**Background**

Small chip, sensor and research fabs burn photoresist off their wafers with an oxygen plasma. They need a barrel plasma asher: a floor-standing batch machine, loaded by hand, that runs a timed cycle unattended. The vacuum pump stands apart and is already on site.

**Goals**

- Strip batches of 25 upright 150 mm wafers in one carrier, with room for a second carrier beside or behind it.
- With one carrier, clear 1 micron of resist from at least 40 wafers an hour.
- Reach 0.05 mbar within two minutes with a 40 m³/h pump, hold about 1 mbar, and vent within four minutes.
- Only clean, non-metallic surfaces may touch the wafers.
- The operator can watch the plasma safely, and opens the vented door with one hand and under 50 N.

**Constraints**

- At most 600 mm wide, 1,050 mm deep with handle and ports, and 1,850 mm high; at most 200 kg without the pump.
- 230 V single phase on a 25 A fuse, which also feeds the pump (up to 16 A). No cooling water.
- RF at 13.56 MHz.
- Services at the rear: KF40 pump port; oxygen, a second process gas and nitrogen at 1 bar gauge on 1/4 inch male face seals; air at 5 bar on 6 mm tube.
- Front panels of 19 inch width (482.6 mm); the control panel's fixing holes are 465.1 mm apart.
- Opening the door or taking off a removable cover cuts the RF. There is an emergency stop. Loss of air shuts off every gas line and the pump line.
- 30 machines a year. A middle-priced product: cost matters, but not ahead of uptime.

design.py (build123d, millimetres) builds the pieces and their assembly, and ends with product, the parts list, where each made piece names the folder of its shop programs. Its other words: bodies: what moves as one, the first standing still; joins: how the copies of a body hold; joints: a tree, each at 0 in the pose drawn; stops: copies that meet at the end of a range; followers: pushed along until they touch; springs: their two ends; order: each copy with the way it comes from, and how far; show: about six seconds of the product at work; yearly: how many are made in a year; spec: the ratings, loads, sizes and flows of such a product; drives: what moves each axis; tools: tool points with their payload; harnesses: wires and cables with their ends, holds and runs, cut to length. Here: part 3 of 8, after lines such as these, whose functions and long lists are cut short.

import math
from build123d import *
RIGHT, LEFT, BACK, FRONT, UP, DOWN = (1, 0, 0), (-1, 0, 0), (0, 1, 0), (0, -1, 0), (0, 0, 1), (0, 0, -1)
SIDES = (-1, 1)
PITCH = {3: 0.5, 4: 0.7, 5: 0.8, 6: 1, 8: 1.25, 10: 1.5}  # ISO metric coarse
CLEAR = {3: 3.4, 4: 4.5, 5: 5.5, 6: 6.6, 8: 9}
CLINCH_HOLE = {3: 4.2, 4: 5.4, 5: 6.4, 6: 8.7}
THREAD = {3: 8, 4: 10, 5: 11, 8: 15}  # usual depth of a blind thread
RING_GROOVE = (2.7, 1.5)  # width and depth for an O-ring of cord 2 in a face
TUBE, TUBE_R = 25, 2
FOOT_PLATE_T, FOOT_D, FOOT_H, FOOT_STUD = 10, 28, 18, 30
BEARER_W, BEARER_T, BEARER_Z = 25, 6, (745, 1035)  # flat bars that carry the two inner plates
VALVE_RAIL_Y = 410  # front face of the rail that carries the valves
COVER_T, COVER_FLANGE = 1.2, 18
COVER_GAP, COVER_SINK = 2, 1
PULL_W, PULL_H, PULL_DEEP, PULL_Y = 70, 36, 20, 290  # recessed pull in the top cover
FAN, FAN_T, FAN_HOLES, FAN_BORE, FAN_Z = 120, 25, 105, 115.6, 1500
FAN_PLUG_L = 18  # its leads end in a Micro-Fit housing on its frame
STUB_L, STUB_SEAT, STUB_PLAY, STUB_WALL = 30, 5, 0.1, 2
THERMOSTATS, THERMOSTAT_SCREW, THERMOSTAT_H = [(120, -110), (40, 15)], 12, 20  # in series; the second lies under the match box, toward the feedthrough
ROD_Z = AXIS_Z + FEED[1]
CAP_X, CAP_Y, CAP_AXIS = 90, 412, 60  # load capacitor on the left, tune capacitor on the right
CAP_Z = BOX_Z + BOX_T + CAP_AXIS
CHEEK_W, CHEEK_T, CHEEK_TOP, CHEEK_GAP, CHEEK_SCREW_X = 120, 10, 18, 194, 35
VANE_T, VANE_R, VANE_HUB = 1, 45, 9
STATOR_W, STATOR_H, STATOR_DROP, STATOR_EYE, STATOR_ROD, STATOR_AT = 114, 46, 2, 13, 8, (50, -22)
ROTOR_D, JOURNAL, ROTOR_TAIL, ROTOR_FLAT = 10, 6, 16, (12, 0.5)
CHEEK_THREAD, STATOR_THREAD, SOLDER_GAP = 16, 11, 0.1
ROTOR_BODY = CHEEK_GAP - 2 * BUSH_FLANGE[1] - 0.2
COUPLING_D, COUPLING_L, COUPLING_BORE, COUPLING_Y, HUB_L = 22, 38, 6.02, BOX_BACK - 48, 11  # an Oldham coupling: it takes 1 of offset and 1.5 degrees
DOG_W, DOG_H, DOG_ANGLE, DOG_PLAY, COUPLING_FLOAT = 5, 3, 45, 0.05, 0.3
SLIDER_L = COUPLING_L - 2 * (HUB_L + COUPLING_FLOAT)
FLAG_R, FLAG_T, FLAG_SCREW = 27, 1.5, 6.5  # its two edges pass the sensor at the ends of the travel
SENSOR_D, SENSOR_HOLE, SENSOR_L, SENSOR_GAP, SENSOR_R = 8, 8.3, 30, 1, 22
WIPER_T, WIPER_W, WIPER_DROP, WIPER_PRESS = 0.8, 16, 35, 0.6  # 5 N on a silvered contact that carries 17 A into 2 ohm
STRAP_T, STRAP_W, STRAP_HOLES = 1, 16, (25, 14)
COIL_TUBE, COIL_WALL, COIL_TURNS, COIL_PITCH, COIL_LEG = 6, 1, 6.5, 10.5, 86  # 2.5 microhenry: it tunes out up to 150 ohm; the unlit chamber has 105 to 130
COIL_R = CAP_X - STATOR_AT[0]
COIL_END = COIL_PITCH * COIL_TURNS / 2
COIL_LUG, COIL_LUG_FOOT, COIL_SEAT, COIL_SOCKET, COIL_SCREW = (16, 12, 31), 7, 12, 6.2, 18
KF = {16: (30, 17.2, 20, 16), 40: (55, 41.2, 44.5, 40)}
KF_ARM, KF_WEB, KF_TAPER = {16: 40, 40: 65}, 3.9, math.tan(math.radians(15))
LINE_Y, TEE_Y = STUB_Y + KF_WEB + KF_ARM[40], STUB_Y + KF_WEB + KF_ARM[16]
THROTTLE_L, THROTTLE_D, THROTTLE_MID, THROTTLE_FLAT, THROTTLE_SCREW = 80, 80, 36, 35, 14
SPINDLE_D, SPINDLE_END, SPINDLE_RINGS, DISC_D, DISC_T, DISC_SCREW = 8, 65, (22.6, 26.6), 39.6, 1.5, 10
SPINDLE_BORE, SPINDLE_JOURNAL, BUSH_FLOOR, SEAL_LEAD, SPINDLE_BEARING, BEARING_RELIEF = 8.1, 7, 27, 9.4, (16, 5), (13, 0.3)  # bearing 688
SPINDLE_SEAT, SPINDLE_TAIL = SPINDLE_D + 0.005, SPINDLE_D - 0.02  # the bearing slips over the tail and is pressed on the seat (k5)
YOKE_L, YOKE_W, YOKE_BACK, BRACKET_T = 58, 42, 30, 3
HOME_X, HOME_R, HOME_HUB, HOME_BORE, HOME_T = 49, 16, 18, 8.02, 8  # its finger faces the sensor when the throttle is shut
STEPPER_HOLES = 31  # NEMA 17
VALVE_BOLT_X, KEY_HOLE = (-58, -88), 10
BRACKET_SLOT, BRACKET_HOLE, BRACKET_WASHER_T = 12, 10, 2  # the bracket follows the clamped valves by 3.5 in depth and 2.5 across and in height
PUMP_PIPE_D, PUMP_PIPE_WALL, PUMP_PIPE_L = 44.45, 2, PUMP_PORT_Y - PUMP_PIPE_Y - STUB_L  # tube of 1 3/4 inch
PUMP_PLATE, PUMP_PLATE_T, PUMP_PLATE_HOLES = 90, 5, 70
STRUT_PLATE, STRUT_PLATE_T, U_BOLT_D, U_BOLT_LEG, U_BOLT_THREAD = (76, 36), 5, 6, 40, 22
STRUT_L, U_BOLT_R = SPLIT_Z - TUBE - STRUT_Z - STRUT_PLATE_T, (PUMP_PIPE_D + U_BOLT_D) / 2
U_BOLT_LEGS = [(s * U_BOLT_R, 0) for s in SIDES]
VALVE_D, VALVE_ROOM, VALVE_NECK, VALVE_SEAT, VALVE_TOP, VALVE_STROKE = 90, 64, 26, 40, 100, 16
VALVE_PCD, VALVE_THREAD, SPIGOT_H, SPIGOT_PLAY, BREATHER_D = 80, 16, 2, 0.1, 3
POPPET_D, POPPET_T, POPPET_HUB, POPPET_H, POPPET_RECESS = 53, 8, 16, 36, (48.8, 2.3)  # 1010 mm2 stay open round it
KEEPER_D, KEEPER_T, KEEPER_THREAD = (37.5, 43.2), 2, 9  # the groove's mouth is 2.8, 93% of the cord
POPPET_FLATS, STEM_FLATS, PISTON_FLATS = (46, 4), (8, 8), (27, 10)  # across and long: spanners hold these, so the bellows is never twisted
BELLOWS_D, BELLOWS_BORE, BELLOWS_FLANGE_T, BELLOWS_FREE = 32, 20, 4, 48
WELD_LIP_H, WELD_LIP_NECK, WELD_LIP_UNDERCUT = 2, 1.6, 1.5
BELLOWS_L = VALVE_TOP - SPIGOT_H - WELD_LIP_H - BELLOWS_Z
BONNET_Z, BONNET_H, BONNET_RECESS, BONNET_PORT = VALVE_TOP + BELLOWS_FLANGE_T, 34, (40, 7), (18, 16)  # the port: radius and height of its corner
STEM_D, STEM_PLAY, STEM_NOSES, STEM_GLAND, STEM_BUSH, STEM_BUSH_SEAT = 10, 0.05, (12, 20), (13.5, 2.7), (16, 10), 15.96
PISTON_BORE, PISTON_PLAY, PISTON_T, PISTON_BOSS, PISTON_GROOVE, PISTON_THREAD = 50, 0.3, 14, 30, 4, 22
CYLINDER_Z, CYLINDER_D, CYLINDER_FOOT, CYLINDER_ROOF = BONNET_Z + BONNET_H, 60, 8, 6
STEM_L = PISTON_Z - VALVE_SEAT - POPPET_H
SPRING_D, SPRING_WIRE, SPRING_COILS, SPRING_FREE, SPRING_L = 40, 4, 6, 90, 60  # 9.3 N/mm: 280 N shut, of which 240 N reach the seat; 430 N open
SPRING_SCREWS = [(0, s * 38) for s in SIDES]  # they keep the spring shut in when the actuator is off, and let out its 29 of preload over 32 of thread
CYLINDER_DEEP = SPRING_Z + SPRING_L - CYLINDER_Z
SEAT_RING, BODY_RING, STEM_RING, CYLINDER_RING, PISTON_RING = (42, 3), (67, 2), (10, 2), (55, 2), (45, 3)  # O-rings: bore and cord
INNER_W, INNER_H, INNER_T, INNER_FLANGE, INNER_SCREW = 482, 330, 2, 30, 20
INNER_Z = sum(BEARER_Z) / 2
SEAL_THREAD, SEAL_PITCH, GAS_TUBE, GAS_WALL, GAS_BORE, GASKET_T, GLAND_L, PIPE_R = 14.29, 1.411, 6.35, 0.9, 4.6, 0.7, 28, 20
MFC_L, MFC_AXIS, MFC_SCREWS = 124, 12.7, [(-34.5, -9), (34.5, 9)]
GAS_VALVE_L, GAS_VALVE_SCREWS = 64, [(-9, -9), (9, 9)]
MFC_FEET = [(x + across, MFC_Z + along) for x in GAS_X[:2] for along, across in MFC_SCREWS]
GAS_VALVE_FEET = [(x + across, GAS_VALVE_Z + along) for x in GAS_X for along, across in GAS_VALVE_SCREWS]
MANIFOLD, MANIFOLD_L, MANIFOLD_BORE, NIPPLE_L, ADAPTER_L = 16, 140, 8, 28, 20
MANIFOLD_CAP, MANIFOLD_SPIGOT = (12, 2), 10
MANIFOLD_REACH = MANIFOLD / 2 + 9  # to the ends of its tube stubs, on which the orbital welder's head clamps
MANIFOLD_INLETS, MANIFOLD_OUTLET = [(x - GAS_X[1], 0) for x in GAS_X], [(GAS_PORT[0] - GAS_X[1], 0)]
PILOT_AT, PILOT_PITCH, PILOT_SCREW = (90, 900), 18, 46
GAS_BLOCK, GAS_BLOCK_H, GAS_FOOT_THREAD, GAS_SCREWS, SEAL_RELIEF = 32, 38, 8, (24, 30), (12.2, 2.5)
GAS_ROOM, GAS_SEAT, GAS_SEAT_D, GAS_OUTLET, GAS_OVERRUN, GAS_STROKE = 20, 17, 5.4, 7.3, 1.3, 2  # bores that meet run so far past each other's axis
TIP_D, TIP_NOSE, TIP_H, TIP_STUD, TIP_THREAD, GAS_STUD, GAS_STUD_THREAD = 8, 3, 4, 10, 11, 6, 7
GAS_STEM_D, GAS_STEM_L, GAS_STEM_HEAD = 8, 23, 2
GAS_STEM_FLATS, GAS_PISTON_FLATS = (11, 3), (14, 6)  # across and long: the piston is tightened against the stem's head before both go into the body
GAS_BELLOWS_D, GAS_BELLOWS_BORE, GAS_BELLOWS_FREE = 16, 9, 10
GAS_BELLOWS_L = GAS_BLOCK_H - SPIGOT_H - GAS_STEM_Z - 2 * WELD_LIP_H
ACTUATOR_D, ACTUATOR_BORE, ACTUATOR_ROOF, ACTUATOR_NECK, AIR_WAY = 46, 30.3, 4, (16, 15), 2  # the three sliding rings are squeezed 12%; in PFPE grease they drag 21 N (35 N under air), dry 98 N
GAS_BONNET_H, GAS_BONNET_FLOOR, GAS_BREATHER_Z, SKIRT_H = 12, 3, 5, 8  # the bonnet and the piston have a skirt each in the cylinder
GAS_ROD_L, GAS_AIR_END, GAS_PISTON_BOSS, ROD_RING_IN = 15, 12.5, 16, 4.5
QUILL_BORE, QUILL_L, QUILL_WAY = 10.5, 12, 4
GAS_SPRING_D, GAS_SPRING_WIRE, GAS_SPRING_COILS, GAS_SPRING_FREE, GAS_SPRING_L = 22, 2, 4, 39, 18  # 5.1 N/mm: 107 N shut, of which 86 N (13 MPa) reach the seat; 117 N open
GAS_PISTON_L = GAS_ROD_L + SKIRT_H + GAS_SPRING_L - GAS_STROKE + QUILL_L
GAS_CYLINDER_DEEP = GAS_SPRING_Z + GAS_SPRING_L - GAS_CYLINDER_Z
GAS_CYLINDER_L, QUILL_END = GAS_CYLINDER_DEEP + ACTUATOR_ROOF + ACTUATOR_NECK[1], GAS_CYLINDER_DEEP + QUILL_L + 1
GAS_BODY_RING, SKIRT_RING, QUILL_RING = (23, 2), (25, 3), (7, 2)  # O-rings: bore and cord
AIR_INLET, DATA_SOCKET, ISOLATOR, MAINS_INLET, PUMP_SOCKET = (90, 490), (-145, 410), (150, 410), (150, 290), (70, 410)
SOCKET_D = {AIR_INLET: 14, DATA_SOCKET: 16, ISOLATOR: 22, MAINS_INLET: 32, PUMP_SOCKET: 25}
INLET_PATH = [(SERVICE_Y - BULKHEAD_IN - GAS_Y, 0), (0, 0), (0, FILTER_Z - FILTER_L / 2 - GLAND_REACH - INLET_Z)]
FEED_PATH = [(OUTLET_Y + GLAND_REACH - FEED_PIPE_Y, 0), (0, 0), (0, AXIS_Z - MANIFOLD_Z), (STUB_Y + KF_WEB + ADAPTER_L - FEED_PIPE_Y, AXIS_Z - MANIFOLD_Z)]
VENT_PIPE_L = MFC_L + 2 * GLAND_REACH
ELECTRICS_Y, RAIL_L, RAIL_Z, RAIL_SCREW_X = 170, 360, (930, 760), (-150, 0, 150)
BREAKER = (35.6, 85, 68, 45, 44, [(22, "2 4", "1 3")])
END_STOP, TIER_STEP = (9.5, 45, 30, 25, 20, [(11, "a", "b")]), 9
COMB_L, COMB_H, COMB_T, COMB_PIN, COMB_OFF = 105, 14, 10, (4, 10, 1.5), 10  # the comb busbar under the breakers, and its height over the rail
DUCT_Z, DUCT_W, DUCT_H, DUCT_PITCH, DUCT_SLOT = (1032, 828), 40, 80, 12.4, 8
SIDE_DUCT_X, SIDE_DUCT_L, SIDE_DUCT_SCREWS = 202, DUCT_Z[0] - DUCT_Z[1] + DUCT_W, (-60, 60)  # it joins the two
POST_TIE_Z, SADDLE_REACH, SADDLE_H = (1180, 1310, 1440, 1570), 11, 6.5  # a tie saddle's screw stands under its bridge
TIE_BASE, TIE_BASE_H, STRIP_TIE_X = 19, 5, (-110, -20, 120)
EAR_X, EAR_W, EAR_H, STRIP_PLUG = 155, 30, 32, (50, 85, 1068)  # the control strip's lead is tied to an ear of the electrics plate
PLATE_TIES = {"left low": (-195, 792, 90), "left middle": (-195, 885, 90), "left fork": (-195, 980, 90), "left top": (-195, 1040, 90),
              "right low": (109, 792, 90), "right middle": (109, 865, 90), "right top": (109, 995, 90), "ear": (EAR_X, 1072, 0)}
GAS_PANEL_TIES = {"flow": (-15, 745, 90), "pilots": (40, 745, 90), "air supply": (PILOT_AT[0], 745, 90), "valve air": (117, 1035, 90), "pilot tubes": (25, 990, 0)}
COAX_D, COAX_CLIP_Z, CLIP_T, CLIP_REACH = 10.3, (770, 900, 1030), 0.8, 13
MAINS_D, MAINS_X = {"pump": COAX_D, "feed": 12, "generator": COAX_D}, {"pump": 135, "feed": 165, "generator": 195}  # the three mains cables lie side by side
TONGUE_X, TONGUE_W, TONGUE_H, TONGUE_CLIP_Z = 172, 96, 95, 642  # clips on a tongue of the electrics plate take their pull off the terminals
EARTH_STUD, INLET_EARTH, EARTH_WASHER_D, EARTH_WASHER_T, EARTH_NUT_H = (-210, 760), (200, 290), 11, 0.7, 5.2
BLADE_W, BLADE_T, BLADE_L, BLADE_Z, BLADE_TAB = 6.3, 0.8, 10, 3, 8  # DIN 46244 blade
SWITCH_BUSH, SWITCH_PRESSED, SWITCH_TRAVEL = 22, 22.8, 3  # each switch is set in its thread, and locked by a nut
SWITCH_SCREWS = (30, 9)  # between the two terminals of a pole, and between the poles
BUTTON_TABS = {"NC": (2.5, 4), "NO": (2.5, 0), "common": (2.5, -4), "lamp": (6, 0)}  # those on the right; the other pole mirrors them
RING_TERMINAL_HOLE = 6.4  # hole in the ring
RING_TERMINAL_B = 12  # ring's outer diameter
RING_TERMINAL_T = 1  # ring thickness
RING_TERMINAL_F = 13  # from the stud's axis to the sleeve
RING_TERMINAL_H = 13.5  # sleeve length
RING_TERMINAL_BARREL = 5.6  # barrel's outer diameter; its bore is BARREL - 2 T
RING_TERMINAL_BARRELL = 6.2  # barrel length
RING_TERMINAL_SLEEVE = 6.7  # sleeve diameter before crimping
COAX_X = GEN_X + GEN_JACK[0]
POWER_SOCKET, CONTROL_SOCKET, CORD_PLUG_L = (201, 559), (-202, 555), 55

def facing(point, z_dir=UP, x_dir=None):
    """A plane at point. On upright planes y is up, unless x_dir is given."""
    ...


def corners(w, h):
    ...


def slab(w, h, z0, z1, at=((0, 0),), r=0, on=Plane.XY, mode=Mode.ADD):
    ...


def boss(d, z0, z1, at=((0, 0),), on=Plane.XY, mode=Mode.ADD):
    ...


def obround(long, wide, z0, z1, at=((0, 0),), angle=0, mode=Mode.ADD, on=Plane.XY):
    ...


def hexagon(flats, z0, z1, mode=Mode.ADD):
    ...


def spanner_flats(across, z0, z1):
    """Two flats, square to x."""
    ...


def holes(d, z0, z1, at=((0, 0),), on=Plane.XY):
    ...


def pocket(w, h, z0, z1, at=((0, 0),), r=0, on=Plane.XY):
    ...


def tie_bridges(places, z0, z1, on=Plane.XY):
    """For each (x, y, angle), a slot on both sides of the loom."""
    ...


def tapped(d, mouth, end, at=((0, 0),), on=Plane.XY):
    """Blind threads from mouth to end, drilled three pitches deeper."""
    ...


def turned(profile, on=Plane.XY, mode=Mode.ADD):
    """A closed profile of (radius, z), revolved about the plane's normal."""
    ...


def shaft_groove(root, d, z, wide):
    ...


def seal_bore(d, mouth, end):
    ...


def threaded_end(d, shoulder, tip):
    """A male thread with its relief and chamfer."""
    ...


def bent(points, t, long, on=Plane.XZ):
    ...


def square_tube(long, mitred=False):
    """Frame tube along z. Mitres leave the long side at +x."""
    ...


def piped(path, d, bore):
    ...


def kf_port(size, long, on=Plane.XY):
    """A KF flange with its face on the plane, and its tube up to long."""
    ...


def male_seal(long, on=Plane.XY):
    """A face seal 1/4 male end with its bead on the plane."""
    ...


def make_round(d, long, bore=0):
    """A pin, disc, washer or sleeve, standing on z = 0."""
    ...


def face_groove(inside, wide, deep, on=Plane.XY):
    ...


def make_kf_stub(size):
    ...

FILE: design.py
def make_rotor_vane():
    with BuildPart() as vane:
        with BuildSketch() as outline:
            Circle(VANE_R)
            Rectangle(VANE_R, 2 * VANE_R, align=(Align.MAX, Align.CENTER), mode=Mode.SUBTRACT)
            fillet([v for v in outline.vertices() if abs(v.X) < 1], 4)
            Circle(VANE_HUB)
        extrude(amount=VANE_T / 2, both=True)
        holes(ROTOR_D + SOLDER_GAP, -VANE_T, VANE_T)
    return vane.part


def make_rotor_shaft():
    """The nose at +z presses the wiper; the tail has a flat for the coupling."""
    body, journal = ROTOR_BODY / 2, (JOURNAL - 0.04) / 2
    nose, tail = CHEEK_GAP / 2 + CHEEK_T + WIPER_PRESS, CHEEK_GAP / 2 + CHEEK_T + ROTOR_TAIL
    with BuildPart() as shaft:
        turned([(0, -tail), (journal - 0.5, -tail), (journal, 0.5 - tail), (journal, -body), (ROTOR_D / 2, -body),
                (ROTOR_D / 2, body), (journal, body), (journal, nose - 0.5), (journal - 0.5, nose), (0, nose)])
        pocket(JOURNAL, 2 * ROTOR_FLAT[1], -tail, ROTOR_FLAT[0] - tail, [(0, JOURNAL / 2)])
    return shaft.part


def flag_screws():
    return [(s * FLAG_SCREW, 0) for s in SIDES]


def make_coupling_hub():
    """Its dogs lie aslant, so that those of two hubs face to face cross."""
    with BuildPart() as hub:
        boss(COUPLING_D, 0, HUB_L)
        with BuildSketch(Plane.XY.offset(HUB_L)):
            Circle(COUPLING_D / 2)
            Rectangle(DOG_W, 2 * COUPLING_D, rotation=DOG_ANGLE, mode=Mode.INTERSECT)
        extrude(amount=DOG_H)
        holes(COUPLING_BORE, 0, HUB_L + DOG_H)
        holes(4, 0, COUPLING_D, [(HUB_L / 2, 0)], Plane.ZX)  # M4
        holes(3, 0, HUB_L, flag_screws())  # M3
    return hub.part


def make_insulating_coupling():
    """It slides on the dogs of both hubs, and keeps the rotor's RF from the motor."""
    with BuildPart() as slider:
        boss(COUPLING_D, 0, SLIDER_L)
        for z, angle in ((0, DOG_ANGLE), (SLIDER_L - DOG_H, -DOG_ANGLE)):
            with BuildSketch(Plane.XY.offset(z)):
                Rectangle(DOG_W + DOG_PLAY, 2 * COUPLING_D, rotation=angle)
            extrude(amount=DOG_H, mode=Mode.SUBTRACT)
    return slider.part


def make_travel_flag():
    with BuildPart() as flag:
        with BuildSketch() as outline:
            Circle(FLAG_R)
            Rectangle(2 * FLAG_R, FLAG_R, align=(Align.CENTER, Align.MAX), mode=Mode.SUBTRACT)
            fillet(outline.vertices(), 1)
            Circle(COUPLING_D / 2 + 1)
        extrude(amount=FLAG_T)
        holes(JOURNAL + 0.3, 0, FLAG_T)
        holes(3.2, 0, FLAG_T, flag_screws())
    return flag.part


def make_wiper():
    with BuildPart() as leaf:
        obround(WIPER_DROP + WIPER_W, WIPER_W, 0, WIPER_T, [(0, -WIPER_DROP / 2)], 90)
        holes(CLEAR[4], 0, WIPER_T, [(0, -WIPER_DROP)])
    return leaf.part


def make_angle_strap():
    with BuildPart() as strap:
        bent([(0, STRAP_HOLES[1] + 7), (0, 0), (STRAP_HOLES[0] + 7, 0)], STRAP_T, STRAP_W)
        holes(CLEAR[4], 0, STRAP_T, [(STRAP_HOLES[0], 0)])
        holes(CLEAR[4], 0, STRAP_T, [(0, STRAP_HOLES[1])], Plane.YZ)
    return strap.part


def make_output_strap():
    long = math.hypot(CAP_X, ROD_Z - CAP_Z + WIPER_DROP)
    with BuildPart() as strap:
        obround(long + STRAP_W, STRAP_W, 0, STRAP_T, [(long / 2, 0)])
        holes(CLEAR[5], 0, STRAP_T)
        holes(CLEAR[4], 0, STRAP_T, [(long, 0)])
    return strap.part


def make_coil_lug():
    """The stator rod runs along y through the origin."""
    top = COIL_LUG[2] - COIL_LUG_FOOT
    with BuildPart() as lug:
        slab(*COIL_LUG[:2], -COIL_LUG_FOOT, top)
        holes(STATOR_ROD + SOLDER_GAP, -COIL_LUG[1], COIL_LUG[1], on=Plane.XZ)
        turned([(0, COIL_SEAT - 0.3 * COIL_SOCKET), (COIL_SOCKET / 2, COIL_SEAT), (COIL_SOCKET / 2, top), (0, top)], mode=Mode.SUBTRACT)
        holes(4, 0, COIL_LUG[0], [(0, COIL_SCREW)], Plane.YZ)  # M4
    return lug.part


def make_coil():
    ends = [facing((-s * COIL_R, 0, s * COIL_END), BACK) for s in SIDES]
    with BuildPart() as coil:
        with BuildLine():
            Helix(COIL_PITCH, 2 * COIL_END, COIL_R, center=(0, 0, -COIL_END), lefthand=True)
        with BuildSketch(ends[0]):
            Circle(COIL_TUBE / 2)
            Circle(COIL_TUBE / 2 - COIL_WALL, mode=Mode.SUBTRACT)
        sweep(is_frenet=True)
        for end in ends:
            extrude(coil.faces().filter_by(GeomType.PLANE).sort_by_distance(end.origin)[0], amount=COIL_LEG, dir=BACK)
    return coil.part


# Angle valve

def valve_screws():
    return corners(VALVE_PCD / math.sqrt(2), VALVE_PCD / math.sqrt(2))


def make_valve_body():
    """KF40 faces down on z = 0; the stub of the side port is welded in at +x."""
    side = [(0, KF_ARM[40])]
    with BuildPart() as body:
        kf_port(40, VALVE_NECK)
        boss(VALVE_D, VALVE_NECK, VALVE_TOP)
        holes(KF[40][3], VALVE_NECK, VALVE_SEAT)
        holes(VALVE_ROOM, VALVE_SEAT, VALVE_TOP)
        holes(KF[40][3], 0, VALVE_D, side, Plane.YZ)
        holes(KF[40][2] + STUB_PLAY, KF_ARM[40] - STUB_L, VALVE_D, side, Plane.YZ)
        face_groove(BODY_RING[0], *RING_GROOVE, Plane.XY.offset(VALVE_TOP))
        tapped(4, VALVE_TOP, VALVE_TOP - VALVE_THREAD, valve_screws())
    return body.part


def make_valve_stub():  # KF40
    return make_kf_stub(40)


def weld_lip(d, foot, way=1):
    """A thin rim on a neck: it melts together with the last diaphragm of a bellows, and the neck holds the heat in it."""
    boss(d - 2 * WELD_LIP_UNDERCUT, foot, foot + way * WELD_LIP_NECK)
    boss(d, foot + way * WELD_LIP_NECK, foot + way * WELD_LIP_H)


def make_poppet():
    """The spring alone squeezes the ring 15%; at 23% the rim lands on the seat, at z = 0."""
    wide, deep = POPPET_RECESS
    with BuildPart() as poppet:
        boss(POPPET_D, 0, POPPET_T)
        spanner_flats(POPPET_FLATS[0], POPPET_T - POPPET_FLATS[1], POPPET_T)
        weld_lip(BELLOWS_D, POPPET_T)
        boss(POPPET_HUB, POPPET_T, POPPET_H)
        chamfer(poppet.edges().sort_by(Axis.Z)[-1], 1)
        holes(wide, 0, deep)
        tapped(4, deep, deep + KEEPER_THREAD)
        tapped(8, POPPET_H, POPPET_H - THREAD[8])
    return poppet.part


def make_ring_keeper():
    """Its cone makes a half dovetail of the poppet's recess."""
    with BuildPart() as keeper:
        turned([(0, 0), (KEEPER_D[0] / 2, 0), (KEEPER_D[1] / 2, KEEPER_T), (0, KEEPER_T)])
        holes(CLEAR[4], 0, KEEPER_T)
    return keeper.part


def make_stem_bellows():
    return make_round(BELLOWS_D, BELLOWS_L, BELLOWS_BORE)


def make_bellows_flange():
    """One spigot centres it in the body, the other centres the bonnet."""
    with BuildPart() as flange:
        boss(VALVE_ROOM - SPIGOT_PLAY, -SPIGOT_H, 0)
        boss(VALVE_D, 0, BELLOWS_FLANGE_T)
        boss(BONNET_RECESS[0] - SPIGOT_PLAY, BELLOWS_FLANGE_T, BELLOWS_FLANGE_T + SPIGOT_H)
        chamfer([flange.edges().sort_by(Axis.Z)[k] for k in (0, -1)], 0.5)
        weld_lip(BELLOWS_D, -SPIGOT_H, -1)
        holes(BELLOWS_BORE, -SPIGOT_H - WELD_LIP_H, BELLOWS_FLANGE_T + SPIGOT_H)
        holes(CLEAR[4], 0, BELLOWS_FLANGE_T, valve_screws())
    return flange.part


def make_valve_stem():
    with BuildPart() as stem:
        boss(STEM_D - STEM_PLAY, 0, STEM_L)
        chamfer(stem.edges().sort_by(Axis.Z)[-1], 0.4)
        spanner_flats(STEM_FLATS[0], STEM_FLATS[1] / 2, 1.5 * STEM_FLATS[1])  # they never reach the bush
        threaded_end(8, 0, -STEM_NOSES[0])
        threaded_end(8, STEM_L, STEM_L + STEM_NOSES[1])
    return stem.part


def make_bonnet():
    """The bush shuts the gland of the stem's ring. Air enters at -x and rises under the piston."""
    (wide, deep), (port_r, port_z), top = BONNET_RECESS, BONNET_PORT, BONNET_H + SPIGOT_H
    with BuildPart() as bonnet:
        boss(VALVE_D, 0, BONNET_H)
        boss(PISTON_BORE - SPIGOT_PLAY, BONNET_H, top)
        chamfer(bonnet.edges().sort_by(Axis.Z)[-1], 0.5)
        holes(wide, 0, deep)
        holes(STEM_BUSH_SEAT, deep, deep + STEM_BUSH[1])
        holes(STEM_GLAND[0], deep, deep + STEM_BUSH[1] + STEM_GLAND[1])
        holes(STEM_D + 0.2, deep, top)
        face_groove(CYLINDER_RING[0], *RING_GROOVE, Plane.XY.offset(BONNET_H))
        holes(CLEAR[4], 0, BONNET_H, valve_screws())
        holes(5, 0, BONNET_H, SPRING_SCREWS)  # M5
        holes(CLEAR[5], 0, BONNET_H - THREAD[5], SPRING_SCREWS)
        holes(5, -VALVE_D / 2, THREAD[5] - VALVE_D / 2, [(0, port_z)], Plane.YZ)  # M5
        holes(5 - PITCH[5], -VALVE_D / 2, BREATHER_D - port_r, [(0, port_z)], Plane.YZ)
        holes(BREATHER_D, port_z, top, [(-port_r, 0)])
        holes(BREATHER_D, 0, VALVE_D, [(0, (SPIGOT_H + deep) / 2)], Plane.YZ)  # the inside of the bellows breathes here
    return bonnet.part


def make_valve_piston():
    """Its boss guides the spring, and meets the cylinder's roof when the valve is open."""
    top = PISTON_T + SPRING_L - VALVE_STROKE
    with BuildPart() as piston:
        boss(PISTON_BORE - PISTON_PLAY, 0, PISTON_T)
        chamfer(piston.edges().sort_by(Axis.Z)[-1], 1)
        boss(PISTON_BOSS, PISTON_T, top)
        chamfer(piston.edges().sort_by(Axis.Z)[-1], 2)
        spanner_flats(PISTON_FLATS[0], top - PISTON_FLATS[1], top)
        shaft_groove(PISTON_RING[0], PISTON_BORE, PISTON_T / 2, PISTON_GROOVE)
        tapped(8, 0, PISTON_THREAD)
    return piston.part


def make_valve_spring():
    return make_round(SPRING_D, SPRING_L, SPRING_D - 2 * SPRING_WIRE)


def make_valve_cylinder():
    top = CYLINDER_DEEP + CYLINDER_ROOF
    with BuildPart() as cylinder:
        boss(VALVE_D, 0, CYLINDER_FOOT)
        boss(CYLINDER_D, CYLINDER_FOOT, top)
        chamfer(cylinder.edges().sort_by(Axis.Z)[-1], 2)
        seal_bore(PISTON_BORE, 0, CYLINDER_DEEP)
        holes(BREATHER_D, CYLINDER_DEEP, top)
        holes(CLEAR[4], 0, CYLINDER_FOOT, valve_screws())
        holes(CLEAR[5], 0, CYLINDER_FOOT, SPRING_SCREWS)
    return cylinder.part

# Throttle valve and pump line

def make_throttle_body():
    """KF40 at both ends; the spindle runs along x."""
    screws, seat = [(s * THROTTLE_SCREW, 0) for s in SIDES], Plane.YZ.offset(THROTTLE_FLAT - SPINDLE_BEARING[1])
    with BuildPart() as body:
        boss(THROTTLE_D, -THROTTLE_MID / 2, THROTTLE_MID / 2)
        slab(2 * THROTTLE_FLAT, 2 * THROTTLE_D, -THROTTLE_MID, THROTTLE_MID, mode=Mode.INTERSECT)
        for s, way in zip(SIDES, (UP, DOWN)):
            kf_port(40, (THROTTLE_L - THROTTLE_MID) / 2, facing((0, 0, s * THROTTLE_L / 2), way))
        holes(KF[40][3], -THROTTLE_MID / 2, THROTTLE_MID / 2)
        holes(SPINDLE_BORE, 0, THROTTLE_FLAT, on=Plane.YZ)
        holes(SPINDLE_D, -BUSH_FLOOR, 0, on=Plane.YZ)
        holes(SPINDLE_BEARING[0], 0, SPINDLE_BEARING[1], on=seat)
        holes(BEARING_RELIEF[0], -BEARING_RELIEF[1], 0, on=seat)  # clears the bearing's inner ring
        turned([(0, 0), (SEAL_LEAD / 2, 0), (0, -SEAL_LEAD / 2 * math.tan(math.radians(60)))], seat.offset(-BEARING_RELIEF[1]), Mode.SUBTRACT)  # leads the seals in
        tapped(4, THROTTLE_FLAT, THROTTLE_FLAT - 9, screws, Plane.YZ)
        tapped(5, -THROTTLE_FLAT, THREAD[5] - THROTTLE_FLAT, screws, Plane.YZ)
    return body.part


def make_throttle_spindle():
    r, tail, journal, tip = SPINDLE_SEAT / 2, SPINDLE_TAIL / 2, (JOURNAL - 0.06) / 2, 1 - BUSH_FLOOR
    grooves = [p for z in SPINDLE_RINGS for p in ((r, z - 1.35), (2.5, z - 1.35), (2.5, z + 1.35), (r, z + 1.35))]
    with BuildPart() as spindle:
        turned([(0, tip), (journal - 0.5, tip), (journal, tip + 0.5), (journal, tip + SPINDLE_JOURNAL), (r, tip + SPINDLE_JOURNAL), *grooves,
                (r, THROTTLE_FLAT), (tail, THROTTLE_FLAT + 1), (tail, SPINDLE_END - 1), (tail - 0.5, SPINDLE_END), (0, SPINDLE_END)])
        pocket(2 * SPINDLE_D, SPINDLE_D, -KF[40][3] / 2, KF[40][3] / 2, [(0, (SPINDLE_D - DISC_T) / 2)])
        holes(3, 0, SPINDLE_D, [(0, s * DISC_SCREW) for s in SIDES], Plane.XZ)  # M3
    return spindle.part


def make_throttle_disc():
    with BuildPart() as disc:
        boss(DISC_D, 0, DISC_T)
        holes(CLEAR[3], 0, DISC_T, [(s * DISC_SCREW, 0) for s in SIDES])
    return disc.part


def make_throttle_bush():
    return make_round(SPINDLE_D + 0.04, 6.5, JOURNAL)


def make_home_collar():
    with BuildPart() as collar:
        boss(HOME_HUB, -HOME_T / 2, HOME_T / 2)
        slab(HOME_R, SENSOR_D, -HOME_T / 2, HOME_T / 2, [(-HOME_R / 2, 0)], r=1)
        holes(HOME_BORE, -HOME_T, HOME_T)
        holes(4, 0, HOME_HUB, on=Plane.ZX)  # M4
    return collar.part


def make_motor_yoke():
    """The web lies on z = 0; the leg at x = 0 is screwed to the throttle, the other carries the motor."""
    high = YOKE_BACK + YOKE_W / 2
    with BuildPart() as yoke:
        bent([(0, high), (0, 0), (YOKE_L, 0), (YOKE_L, high)], BRACKET_T, YOKE_W)
        holes(13, 0, BRACKET_T, [(0, YOKE_BACK)], Plane.YZ)
        holes(CLEAR[4], 0, BRACKET_T, [(0, YOKE_BACK + s * THROTTLE_SCREW) for s in SIDES], Plane.YZ)
        holes(SENSOR_HOLE, 0, BRACKET_T, [(HOME_X - THROTTLE_FLAT, 0)])
        holes(22.3, YOKE_L - BRACKET_T, YOKE_L, [(0, YOKE_BACK)], Plane.YZ)
        holes(CLEAR[3], YOKE_L - BRACKET_T, YOKE_L, [(y, YOKE_BACK + z) for y, z in corners(STEPPER_HOLES, STEPPER_HOLES)], Plane.YZ)
    return yoke.part


def make_valve_bracket():
    """The leg on z = 0 lies on the throttle, the leg at x = 0 on the rail."""
    reach = VALVE_RAIL_Y - LINE_Y
    with BuildPart() as bracket:
        bent([(0, 12 - VALVE_BOLT_X[1] - THROTTLE_FLAT), (0, 0), (reach + THROTTLE_SCREW + BRACKET_SLOT, 0)], BRACKET_T, 30)
        obround(BRACKET_SLOT, CLEAR[5], 0, BRACKET_T, [(reach + s * THROTTLE_SCREW, 0) for s in SIDES], mode=Mode.SUBTRACT)
        holes(BRACKET_HOLE, 0, BRACKET_T, [(0, -x - THROTTLE_FLAT) for x in VALVE_BOLT_X], Plane.YZ)
    return bracket.part


def make_pump_pipe():
    return make_round(PUMP_PIPE_D, PUMP_PIPE_L, PUMP_PIPE_D - 2 * PUMP_PIPE_WALL)


def make_pump_plate():
    with BuildPart() as plate:
        slab(PUMP_PLATE, PUMP_PLATE, 0, PUMP_PLATE_T, r=6)
        holes(KF[40][2] + 0.2, 0, PUMP_PLATE_T)
        holes(5, 0, PUMP_PLATE_T, corners(PUMP_PLATE_HOLES, PUMP_PLATE_HOLES))  # M5
    return plate.part


def make_pipe_strut():
    with BuildPart() as strut:
        square_tube(STRUT_L)
        holes(BREATHER_D, 0, TUBE, on=Plane.YZ)  # vents the tube while it is welded shut
    return strut.part


def make_strut_plate():
    with BuildPart() as plate:
        slab(*STRUT_PLATE, 0, STRUT_PLATE_T, r=4)
        holes(CLEAR[U_BOLT_D], 0, STRUT_PLATE_T, U_BOLT_LEGS)
    return plate.part


# Gas panel and electrics plate

def inner_plate():
    """Its working face lies on z = 0; the side flanges are screwed to the bearers."""
    w = INNER_W / 2
    bent([(w, -INNER_FLANGE), (w, 0), (-w, 0), (-w, -INNER_FLANGE)], INNER_T, INNER_H)
    holes(CLEAR[5], -w, w, [(z - INNER_Z, -INNER_SCREW) for z in BEARER_Z], Plane.YZ)


def loom_screws():
    return [(COAX_X + CLIP_REACH, z) for z in COAX_CLIP_Z]


def make_gas_panel():
    with BuildPart() as panel:
        inner_plate()
        holes(CLEAR[4], -INNER_T, 0, [(-x, z - INNER_Z) for x, z in MFC_FEET])
        holes(CLEAR[5], -INNER_T, 0, [(-x, z - INNER_Z) for x, z in GAS_VALVE_FEET])
        holes(CLINCH_HOLE[4], -INNER_T, 0, [(s * PILOT_SCREW - PILOT_AT[0], PILOT_AT[1] - INNER_Z) for s in SIDES])
        holes(CLINCH_HOLE[4], -INNER_T, 0, [(-x, z - INNER_Z) for x, z in loom_screws()])
        tie_bridges([(-x, z - INNER_Z, angle) for x, z, angle in GAS_PANEL_TIES.values()], -INNER_T, 0)
    return panel.part


def make_electrics_plate():
    with BuildPart() as plate:
        inner_plate()
        slab(TONGUE_W, TONGUE_H + 10, -INNER_T, 0, [(TONGUE_X, 5 - (INNER_H + TONGUE_H) / 2)], r=5)
        slab(EAR_W, 2 * EAR_H, -INNER_T, 0, [(EAR_X, INNER_H / 2)], r=5)
        holes(CLINCH_HOLE[4], -INNER_T, 0, [(x, z - INNER_Z) for x in RAIL_SCREW_X for z in (*RAIL_Z, *DUCT_Z)])
        holes(CLINCH_HOLE[4], -INNER_T, 0, [(SIDE_DUCT_X, RAIL_Z[0] + z - INNER_Z) for z in SIDE_DUCT_SCREWS])
        holes(CLINCH_HOLE[4], -INNER_T, 0, [(x + CLIP_REACH, TONGUE_CLIP_Z - INNER_Z) for x in MAINS_X.values()])
        tie_bridges([(x, z - INNER_Z, angle) for x, z, angle in PLATE_TIES.values()], -INNER_T, 0)
        holes(CLEAR[6], -INNER_T, 0, [(EARTH_STUD[0], EARTH_STUD[1] - INNER_Z)])
    return plate.part


def make_gas_manifold():
    with BuildPart() as bar:
        slab(MANIFOLD_L, MANIFOLD, -MANIFOLD / 2, MANIFOLD / 2)
        for ports, on in ((MANIFOLD_INLETS, Plane.XY), (MANIFOLD_OUTLET, Plane.XZ)):
            boss(GAS_TUBE, -MANIFOLD_REACH, -MANIFOLD / 2, ports, on)
            holes(GAS_BORE, -MANIFOLD_REACH, 0, ports, on)
        holes(MANIFOLD_BORE, -MANIFOLD_L, MANIFOLD_L, on=Plane.YZ)
    return bar.part


def make_manifold_plug():
    with BuildPart() as plug:
        boss(MANIFOLD_CAP[0], 0, MANIFOLD_CAP[1])
        boss(MANIFOLD_BORE - 0.1, -MANIFOLD_SPIGOT, 0)  # fills the dead end of the bore
        chamfer(plug.edges().sort_by(Axis.Z)[0], 0.5)
    return plug.part


def gas_pipe(*points):
    with BuildPart() as pipe:
        with BuildLine(mode=Mode.PRIVATE) as path:
            FilletPolyline(*points, radius=PIPE_R)
        piped(path.wire(), GAS_TUBE, GAS_TUBE - 2 * GAS_WALL)
    return pipe.part


def make_inlet_pipe():
    return gas_pipe(*INLET_PATH)


def make_feed_pipe():
    return gas_pipe(*FEED_PATH)


def make_vent_pipe():
    return make_round(GAS_TUBE, VENT_PIPE_L, GAS_TUBE - 2 * GAS_WALL)


# Gas valve

def gas_valve_screws():
    return corners(*GAS_SCREWS)


def make_gas_valve_body():
    """Gas runs up along z between two face seals 1/4 male. It comes in under the seat, which looks to +y, and leaves beside it."""
    base, (neck, wide), r = facing((0, -MFC_AXIS, 0), BACK, UP), SEAL_RELIEF, GAS_SEAT_D / 2
    with BuildPart() as body:
        slab(GAS_BLOCK, GAS_BLOCK_H, 0, GAS_BLOCK_H, on=base)
        for s, way, port in zip(SIDES, (UP, DOWN), (0, GAS_OUTLET)):
            male_seal((GAS_VALVE_L - GAS_BLOCK) / 2, facing((0, 0, s * GAS_VALVE_L / 2), way))
            shaft_groove(neck, SEAL_THREAD, s * (GAS_BLOCK + wide) / 2, wide)
            holes(GAS_BORE, s * GAS_BLOCK / 2, port - s * GAS_OVERRUN)
            holes(GAS_BORE, MFC_AXIS - GAS_OVERRUN, GAS_SEAT, [(port, 0)], base)
        holes(GAS_ROOM, GAS_SEAT, GAS_BLOCK_H, on=base)
        turned([(0, GAS_SEAT - r), (r, GAS_SEAT), (0, GAS_SEAT)], base, Mode.SUBTRACT)
        face_groove(GAS_BODY_RING[0], *RING_GROOVE, base.offset(GAS_BLOCK_H))
        tapped(4, GAS_BLOCK_H, GAS_BLOCK_H - THREAD[4], gas_valve_screws(), base)
        tapped(5, 0, GAS_FOOT_THREAD, GAS_VALVE_SCREWS, base)
    return body.part


def make_gas_valve_tip():
    """Its cone of 90 degrees lands in the seat, whose rim lies on z = 0."""
    nose, seat, r = TIP_NOSE / 2, GAS_SEAT_D / 2, TIP_D / 2
    with BuildPart() as tip:
        turned([(0, nose - seat), (nose, nose - seat), (r, r - seat), (r, TIP_H), (0, TIP_H)])
        threaded_end(4, TIP_H, TIP_H + TIP_STUD)
    return tip.part


def make_gas_valve_stem():
    with BuildPart() as stem:
        weld_lip(GAS_BELLOWS_D, 0)
        boss(GAS_BELLOWS_D - 2 * WELD_LIP_UNDERCUT, -GAS_STEM_HEAD, 0)
        spanner_flats(GAS_STEM_FLATS[0], -GAS_STEM_HEAD, GAS_STEM_FLATS[1] - GAS_STEM_HEAD)
        boss(GAS_STEM_D, WELD_LIP_H, GAS_STEM_L)
        threaded_end(4, GAS_STEM_L, GAS_STEM_L + GAS_STUD)
        tapped(4, -GAS_STEM_HEAD, TIP_THREAD - GAS_STEM_HEAD)
    return stem.part


def make_gas_bellows():
    return make_round(GAS_BELLOWS_D, GAS_BELLOWS_L, GAS_BELLOWS_BORE)


def make_gas_bonnet():
    """It shuts the body and the cylinder, and guides the piston's rod."""
    top = GAS_BONNET_H + SKIRT_H
    with BuildPart() as bonnet:
        boss(GAS_ROOM - SPIGOT_PLAY, -SPIGOT_H, 0)
        boss(ACTUATOR_D, 0, GAS_BONNET_H)
        boss(ACTUATOR_BORE - SPIGOT_PLAY, GAS_BONNET_H, top)
        chamfer([bonnet.edges().sort_by(Axis.Z)[k] for k in (0, -1)], 0.5)
        shaft_groove(SKIRT_RING[0], ACTUATOR_BORE, top - SKIRT_H / 2, PISTON_GROOVE)
        seal_bore(STEM_GLAND[0], top, GAS_BONNET_FLOOR)
        weld_lip(GAS_BELLOWS_D, -SPIGOT_H, -1)
        holes(GAS_BELLOWS_BORE, -SPIGOT_H - WELD_LIP_H, GAS_BONNET_FLOOR)
        holes(CLEAR[4], 0, GAS_BONNET_H, gas_valve_screws())
        holes(AIR_WAY, 0, ACTUATOR_D, [(0, GAS_BREATHER_Z)], Plane.YZ)  # the inside of the bellows breathes here, and a leak shows
    return bonnet.part


def make_gas_piston():
    """Air comes down through its quill and leaves under the skirt. The boss meets the cylinder's roof when the valve is open."""
    (rod, wide), shoulder = STEM_GLAND, GAS_PISTON_L - QUILL_L
    with BuildPart() as piston:
        boss(rod - STEM_PLAY, 0, GAS_ROD_L)
        boss(ACTUATOR_BORE - PISTON_PLAY, GAS_ROD_L, GAS_ROD_L + SKIRT_H)
        boss(GAS_PISTON_BOSS, GAS_ROD_L, shoulder)
        boss(QUILL_BORE - PISTON_PLAY, shoulder, GAS_PISTON_L)
        chamfer([piston.edges().sort_by(Axis.Z)[k] for k in (0, -1)], 0.5)
        spanner_flats(GAS_PISTON_FLATS[0], shoulder - GAS_PISTON_FLATS[1], shoulder)
        shaft_groove(STEM_RING[0], rod, ROD_RING_IN, wide)
        shaft_groove(SKIRT_RING[0], ACTUATOR_BORE, GAS_ROD_L + SKIRT_H / 2, PISTON_GROOVE)
        shaft_groove(QUILL_RING[0], QUILL_BORE, GAS_PISTON_L - ROD_RING_IN, wide)
        tapped(4, 0, GAS_STUD_THREAD)
        holes(QUILL_WAY, GAS_AIR_END, GAS_PISTON_L)
        holes(AIR_WAY, -rod, rod, [(0, (GAS_AIR_END + GAS_ROD_L) / 2)], Plane.YZ)
    return piston.part


def make_gas_valve_spring():
    return make_round(GAS_SPRING_D, GAS_SPRING_L, GAS_SPRING_D - 2 * GAS_SPRING_WIRE)


def make_gas_valve_cylinder():
    roof = GAS_CYLINDER_DEEP + ACTUATOR_ROOF
    with BuildPart() as cylinder:
        boss(ACTUATOR_D, 0, roof)
        boss(ACTUATOR_NECK[0], roof, GAS_CYLINDER_L)
        chamfer(cylinder.edges().sort_by(Axis.Z)[-1], 1)
        seal_bore(ACTUATOR_BORE, 0, GAS_CYLINDER_DEEP)
        seal_bore(QUILL_BORE, GAS_CYLINDER_DEEP, QUILL_END)
        holes(5, QUILL_END, GAS_CYLINDER_L)  # M5
        holes(CLEAR[4], 0, roof, gas_valve_screws())
        holes(AIR_WAY, 0, ACTUATOR_D, [(0, GAS_CYLINDER_DEEP - GAS_BREATHER_Z)], Plane.YZ)  # the spring's room breathes here
    return cylinder.part


# Bought units: frame and panels

def make_foot_base():
    with BuildPart() as base:
        turned([(0, 0), (FOOT_D / 2, 0), (FOOT_D / 2, 12), (12, 13), (0, 13)])
        hexagon(19, 13, FOOT_H)
    return base.part


def make_cover_screw():
    with BuildPart() as screw:
        boss(13, 0, 4)
        fillet(screw.edges().sort_by(Axis.Z)[-1], 1)
        pocket(1.5, 13, 2.5, 4)
        boss(7, -COVER_FLANGE, 0)  # the shoulder seats on the tab
        boss(5, -25, 0)
    return screw.part


def make_cover_pull():
    """Its rim lies on z = 0; the fingers reach under the lip at +y."""
    wall = 1.5
    with BuildPart() as pull:
        slab(PULL_W, PULL_H, -PULL_DEEP, 0, r=4)
        slab(PULL_W / 2, PULL_H + 1.4, -COVER_T - 2, -COVER_T)  # barbs
        pocket(PULL_W - 2 * wall, PULL_H - 2 * wall, wall - PULL_DEEP, 0, r=4 - wall)
        slab(PULL_W + 8, PULL_H + 8, 0, COVER_SINK, r=6)
        pocket(PULL_W - 2 * wall, PULL_H - 2 * wall - 10, 0, COVER_SINK, [(0, -5)], r=4 - wall)
    return pull.part


def make_interlock_switch():
    with BuildPart() as switch:
        slab(49, 17.5, -24, 0, r=2)
        boss(12, 0, SWITCH_BUSH)
        holes(7.1, SWITCH_PRESSED - 14, SWITCH_BUSH)
        holes(9.2, SWITCH_PRESSED - 14.5, SWITCH_PRESSED - 12 + SWITCH_TRAVEL)
        boss(6, -27, -24, corners(*SWITCH_SCREWS))  # terminals
    return switch.part


def make_interlock_plunger():
    with BuildPart() as plunger:
        boss(7, SWITCH_PRESSED - 14, SWITCH_PRESSED)
        chamfer(plunger.edges().sort_by(Axis.Z)[-1], 0.5)
        boss(9, SWITCH_PRESSED - 14, SWITCH_PRESSED - 12)
    return plunger.part


def make_thermostat():
    with BuildPart() as thermostat:
        obround(2 * THERMOSTAT_SCREW + 8, 8, 0, 0.6)
        boss(16, 0, 12)
        slab(6.3, 0.8, 12, THERMOSTAT_H, [(0, 5 * s) for s in SIDES])
        holes(3.2, 0, 0.6, [(s * THERMOSTAT_SCREW, 0) for s in SIDES])
    return thermostat.part


def make_stop_body():
    with BuildPart() as body:
        boss(29.5, 0, 11)
        fillet(body.edges().sort_by(Axis.Z)[-1], 1.2)
        boss(22, -13, 0)
        holes(18.3, 5.2, 11)
    return body.part


def make_stop_head():
    with BuildPart() as head:
        boss(40, 20, 35)
        fillet(head.edges().sort_by(Axis.Z)[-1], 8)
        fillet(head.edges().sort_by(Axis.Z)[0], 1.5)
        boss(18, 10.2, 20)
        holes(15, 30, 35)
    return head.part


def make_stop_lock():
    with BuildPart() as lock:
        boss(15, 30, 37)
        pocket(8, 2, 33, 37)
    return lock.part


def make_stop_contacts():
    with BuildPart() as contacts:
        slab(29.5, 29.5, -19, -13, r=2)
        slab(9.7, 38, -47, -19, [(-5, 0), (5, 0)])
        holes(6.5, -47, -45, corners(10, 28))
    return contacts.part


def make_button_body():
    with BuildPart() as body:
        boss(20, 0, 6)
        fillet(body.edges().sort_by(Axis.Z)[-1], 1)
        boss(16, -14, 0)
        boss(15, -36, -14)
        holes(16.2, 0.5, 6)
        slab(0.5, 2.8, -43, -36, [(s * x, y) for x, y in BUTTON_TABS.values() for s in SIDES])  # solder tabs
    return body.part


def make_button_cap():
    with BuildPart() as cap:
        boss(16, 3.5, 10)
        fillet(cap.edges().sort_by(Axis.Z)[-1], 2)
    return cap.part


def make_fan_frame():
    with BuildPart() as frame:
        slab(FAN, FAN, 0, FAN_T, r=6)
        holes(FAN_BORE, 0, FAN_T)
        holes(4.3, 0, FAN_T, corners(FAN_HOLES, FAN_HOLES))
        slab(FAN - 2, 5, 0, 3.4)
        slab(5, FAN - 2, 0, 3.4)
        boss(42, 0, 3.4)
        boss(12, 0, 19.9)
    return frame.part


def make_fan_plug():
    with BuildPart() as plug:
        slab(12, 9, 0, FAN_PLUG_L, r=1)
        pocket(7, 7, FAN_PLUG_L - 6, FAN_PLUG_L)
    return plug.part


def make_fan_rotor():
    with BuildPart() as rotor:
        boss(42, 4.5, FAN_T - 1)
        with PolarLocations(38, 7):
            with Locations(Location((0, 0, 14), (-35, 0, 0))):
                Box(36, 20, 1.2)
        holes(12.1, 4.5, 20)
    return rotor.part


def make_fan_guard():
    with BuildPart() as guard:
        for angle in (45, 135):
            obround(FAN_HOLES * math.sqrt(2), 3, 0, 1.5, angle=angle)
        for r in range(8, 57, 8):
            turned([(r, 0), (r + 1.5, 0), (r + 1.5, 1.5), (r, 1.5)])
        boss(9, 0, 1.5, corners(FAN_HOLES, FAN_HOLES))
        holes(CLEAR[4], 0, 1.5, corners(FAN_HOLES, FAN_HOLES))
    return guard.part


def make_panel_socket(d):
    """A round socket or coupling in one panel hole: its collar seats on z = 0."""
    with BuildPart() as socket:
        boss(d + 6, 0, 4)
        boss(d, -24, 14)
        holes(d - 6, 2, 14)
    return socket.part


def make_cord_plug(d):
    """The plug of such a socket, whose collar seats on z = 0."""
    r = d / 2
    with BuildPart() as plug:
        turned([(0, 2), (r - 3, 2), (r - 3, 14), (r, 14), (r, 6), (r + 3, 6), (r + 3, 22), (r, 22), (r, CORD_PLUG_L - 12), (0.6 * r, CORD_PLUG_L), (0, CORD_PLUG_L)])
    return plug.part


def make_air_inlet():
    with BuildPart() as union:
        hexagon(17, 0, 5)
        boss(SOCKET_D[AIR_INLET], -24, 0)
        boss(12, 5, 10)
        holes(6, -24, 10)
    return union.part


def make_isolator_plate():
    with BuildPart() as plate:
        slab(64, 64, 0, 6, r=4)
        boss(SOCKET_D[ISOLATOR], -12, 0)
        holes(8.1, -4, 6)
    return plate.part


def make_isolator_knob():
    with BuildPart() as knob:
        boss(8, -4, 6.2)
        boss(38, 6.2, 12)
        slab(12, 44, 12, 32, r=3)
    return knob.part


def make_isolator_body():
    with BuildPart() as body:
        slab(58, 58, -50, -COVER_T, r=6)
        holes(SOCKET_D[ISOLATOR], -13, -COVER_T)
        pocket(8, 8, -44, -36, corners(14, 58))  # wire entries, and their screws
        holes(6, -50, -47, corners(14, 42))
    return body.part


def make_din_rail():
    with BuildPart() as rail:
        slab(RAIL_L, 27, 0, 7.5)
        slab(RAIL_L, 35, 6.5, 7.5)
        pocket(RAIL_L, 25, 1, 7.5)
        holes(CLEAR[4], 0, 1, [(x, 0) for x in RAIL_SCREW_X])
    return rail.part


def make_earth_blade():
    """Its foot is welded on z = 0, and the blade points along +x."""
    low, high = BLADE_Z - BLADE_T / 2, BLADE_Z + BLADE_T / 2
    with BuildPart() as blade:
        slab(BLADE_L, BLADE_W, 0, BLADE_T)
        slab(BLADE_T, BLADE_W, 0, high, [((BLADE_L - BLADE_T) / 2, 0)])
        slab(BLADE_TAB, BLADE_W, low, high, [(BLADE_L + BLADE_TAB / 2, 0)])
    return blade.part


def make_earth_washer():  # DIN 6797 A 6.4
    with BuildPart() as washer:
        with BuildSketch():
            Circle(EARTH_WASHER_D / 2)
            Circle(RING_TERMINAL_HOLE / 2, mode=Mode.SUBTRACT)
            with PolarLocations(EARTH_WASHER_D / 2, 8):
                Rectangle(2.4, 1.4, mode=Mode.SUBTRACT)  # gaps between the teeth
        extrude(amount=EARTH_WASHER_T)
    return washer.part


def make_ring_terminal_terminal():
    with BuildPart() as terminal:
        with BuildSketch():
            Circle(RING_TERMINAL_B / 2)
            with Locations((RING_TERMINAL_F / 2 - 0.1, 0)):
                Rectangle(RING_TERMINAL_F - 0.2, 0.85 * RING_TERMINAL_BARREL)  # the neck, which runs into the barrel
            Circle(RING_TERMINAL_HOLE / 2, mode=Mode.SUBTRACT)
        extrude(amount=RING_TERMINAL_T)
        with BuildSketch(Plane.YZ.offset(RING_TERMINAL_F - 0.8)):
            with Locations((0, RING_TERMINAL_BARREL / 2)):
                Circle(RING_TERMINAL_BARREL / 2)
                Circle(RING_TERMINAL_BARREL / 2 - RING_TERMINAL_T, mode=Mode.SUBTRACT)
        extrude(amount=RING_TERMINAL_BARRELL)
    return terminal.part


def make_ring_terminal_sleeve():
    with BuildPart() as sleeve:
        with BuildSketch(Plane.YZ.offset(RING_TERMINAL_F)):
            with Locations((0, RING_TERMINAL_BARREL / 2)):
                Circle(RING_TERMINAL_SLEEVE / 2)
                Circle(RING_TERMINAL_BARREL / 2 + 0.03, mode=Mode.SUBTRACT)
        extrude(amount=RING_TERMINAL_H)
        fillet(sleeve.edges().filter_by(GeomType.CIRCLE).group_by(Axis.X)[-1].sort_by(SortBy.RADIUS)[-1], 0.2)
    return sleeve.part


def clamps(w, h, deep, nose, shoulder, tiers):
    """The mouth of each wire entry of a rail device, and its width."""
    rows = [(row.split(), s * (h / 2 - k * TIER_STEP), z) for k, (z, *both) in enumerate(tiers) for s, row in zip((1, -1), both)]
    return {name: (((k + 0.5) * w / len(row) - w / 2, y, z), min(w / len(row) - 1, 8)) for row, y, z in rows for k, name in enumerate(row)}


def make_din_device(w, h, deep, nose, shoulder, tiers, comb=False):
    """The rail's face lies on z = 0; wires enter at +y and -y, under their screws. A second tier stands back from the first."""
    with BuildPart() as case:
        slab(w, h, -5.5, shoulder)
        slab(w, nose, shoulder, deep)
        chamfer(case.edges().filter_by(Axis.X).group_by(Axis.Z)[-1], 1)
        pocket(w, 32, -5.5, 0)
        pocket(w, 35.2, -1.2, 0)
        for z, _, _ in tiers[1:]:
            pocket(w, 2 * TIER_STEP, z - 10, shoulder, [(0, s * h / 2) for s in SIDES])
        for (x, y, z), wide in clamps(w, h, deep, nose, shoulder, tiers).values():
            pocket(wide, 8, z - wide / 2, z + wide / 2, [(x, y)])
            holes(min(wide - 1, 6), z + wide / 2 + 2, shoulder, [(x, y - math.copysign(4.2, y))])
            if comb and y < 0:
                pocket(COMB_PIN[0], 2 * COMB_PIN[1], COMB_OFF - COMB_PIN[2] / 2, COMB_OFF + COMB_PIN[2] / 2, [(x, y)])
    return case.part


def make_comb_busbar():
    """Its six pins stand on y = 0, and plug into the breakers behind their clamps."""
    wide, long, thick = COMB_PIN
    with BuildPart() as comb:
        slab(COMB_L, COMB_H, -COMB_T / 2, COMB_T / 2, [(0, -COMB_H / 2)])
        slab(wide, long, -thick / 2, thick / 2, [((k - 2.5) * BREAKER[0] / 2, long / 2) for k in range(6)])
    return comb.part


def make_breaker_lever():
    with BuildPart() as lever:
        slab(8, 12, 0, 5, [(s * BREAKER[0] / 4, 0) for s in SIDES])
        slab(BREAKER[0] - 3, 6, 3, 9, [(0, 6)], r=1)
    return lever.part


def make_wire_duct(long, high, screws, windows=()):
    """At the windows its wall is broken out for another duct."""
    slots = int(long / 2 / DUCT_PITCH) - 1
    with BuildPart() as duct:
        slab(long, DUCT_W, 0, high)
        pocket(long, DUCT_W - 3, 2, high)
        pocket(DUCT_SLOT, DUCT_W, 12, high, [(k * DUCT_PITCH, 0) for k in range(-slots, slots + 1)])
        holes(CLEAR[4], 0, 2, [(x, 0) for x in screws])
        for x in windows:
            pocket(DUCT_W + 2 * DUCT_SLOT, 4, 2, high, [(x, DUCT_W / 2)])
    return duct.part


def make_duct_lid(long, high):
    with BuildPart() as lid:
        slab(long - 4, DUCT_W + 3, high - 5, high + 1.5)
        pocket(long, DUCT_W, high - 5, high)
    return lid.part


def make_tie_mount():
    """Its pad sticks on z = 0; the wires run along x over its bridge."""
    with BuildPart() as mount:
        slab(TIE_BASE, TIE_BASE, 0, 2, r=2)
        slab(9, 9, 2, TIE_BASE_H)
        pocket(4.5, 9, 2, TIE_BASE_H - 1.2)
    return mount.part


def make_tie_saddle():
    """Its screw stands at the origin; the loom runs along x over its bridge."""
    with BuildPart() as saddle:
        slab(SADDLE_REACH + 12, 12, 0, 2, [(SADDLE_REACH / 2, 0)], r=1)
        slab(9, 12, 2, SADDLE_H, [(SADDLE_REACH, 0)])
        pocket(5, 12, 2, SADDLE_H - 2, [(SADDLE_REACH, 0)])
        holes(CLEAR[4], 0, 2)
    return saddle.part
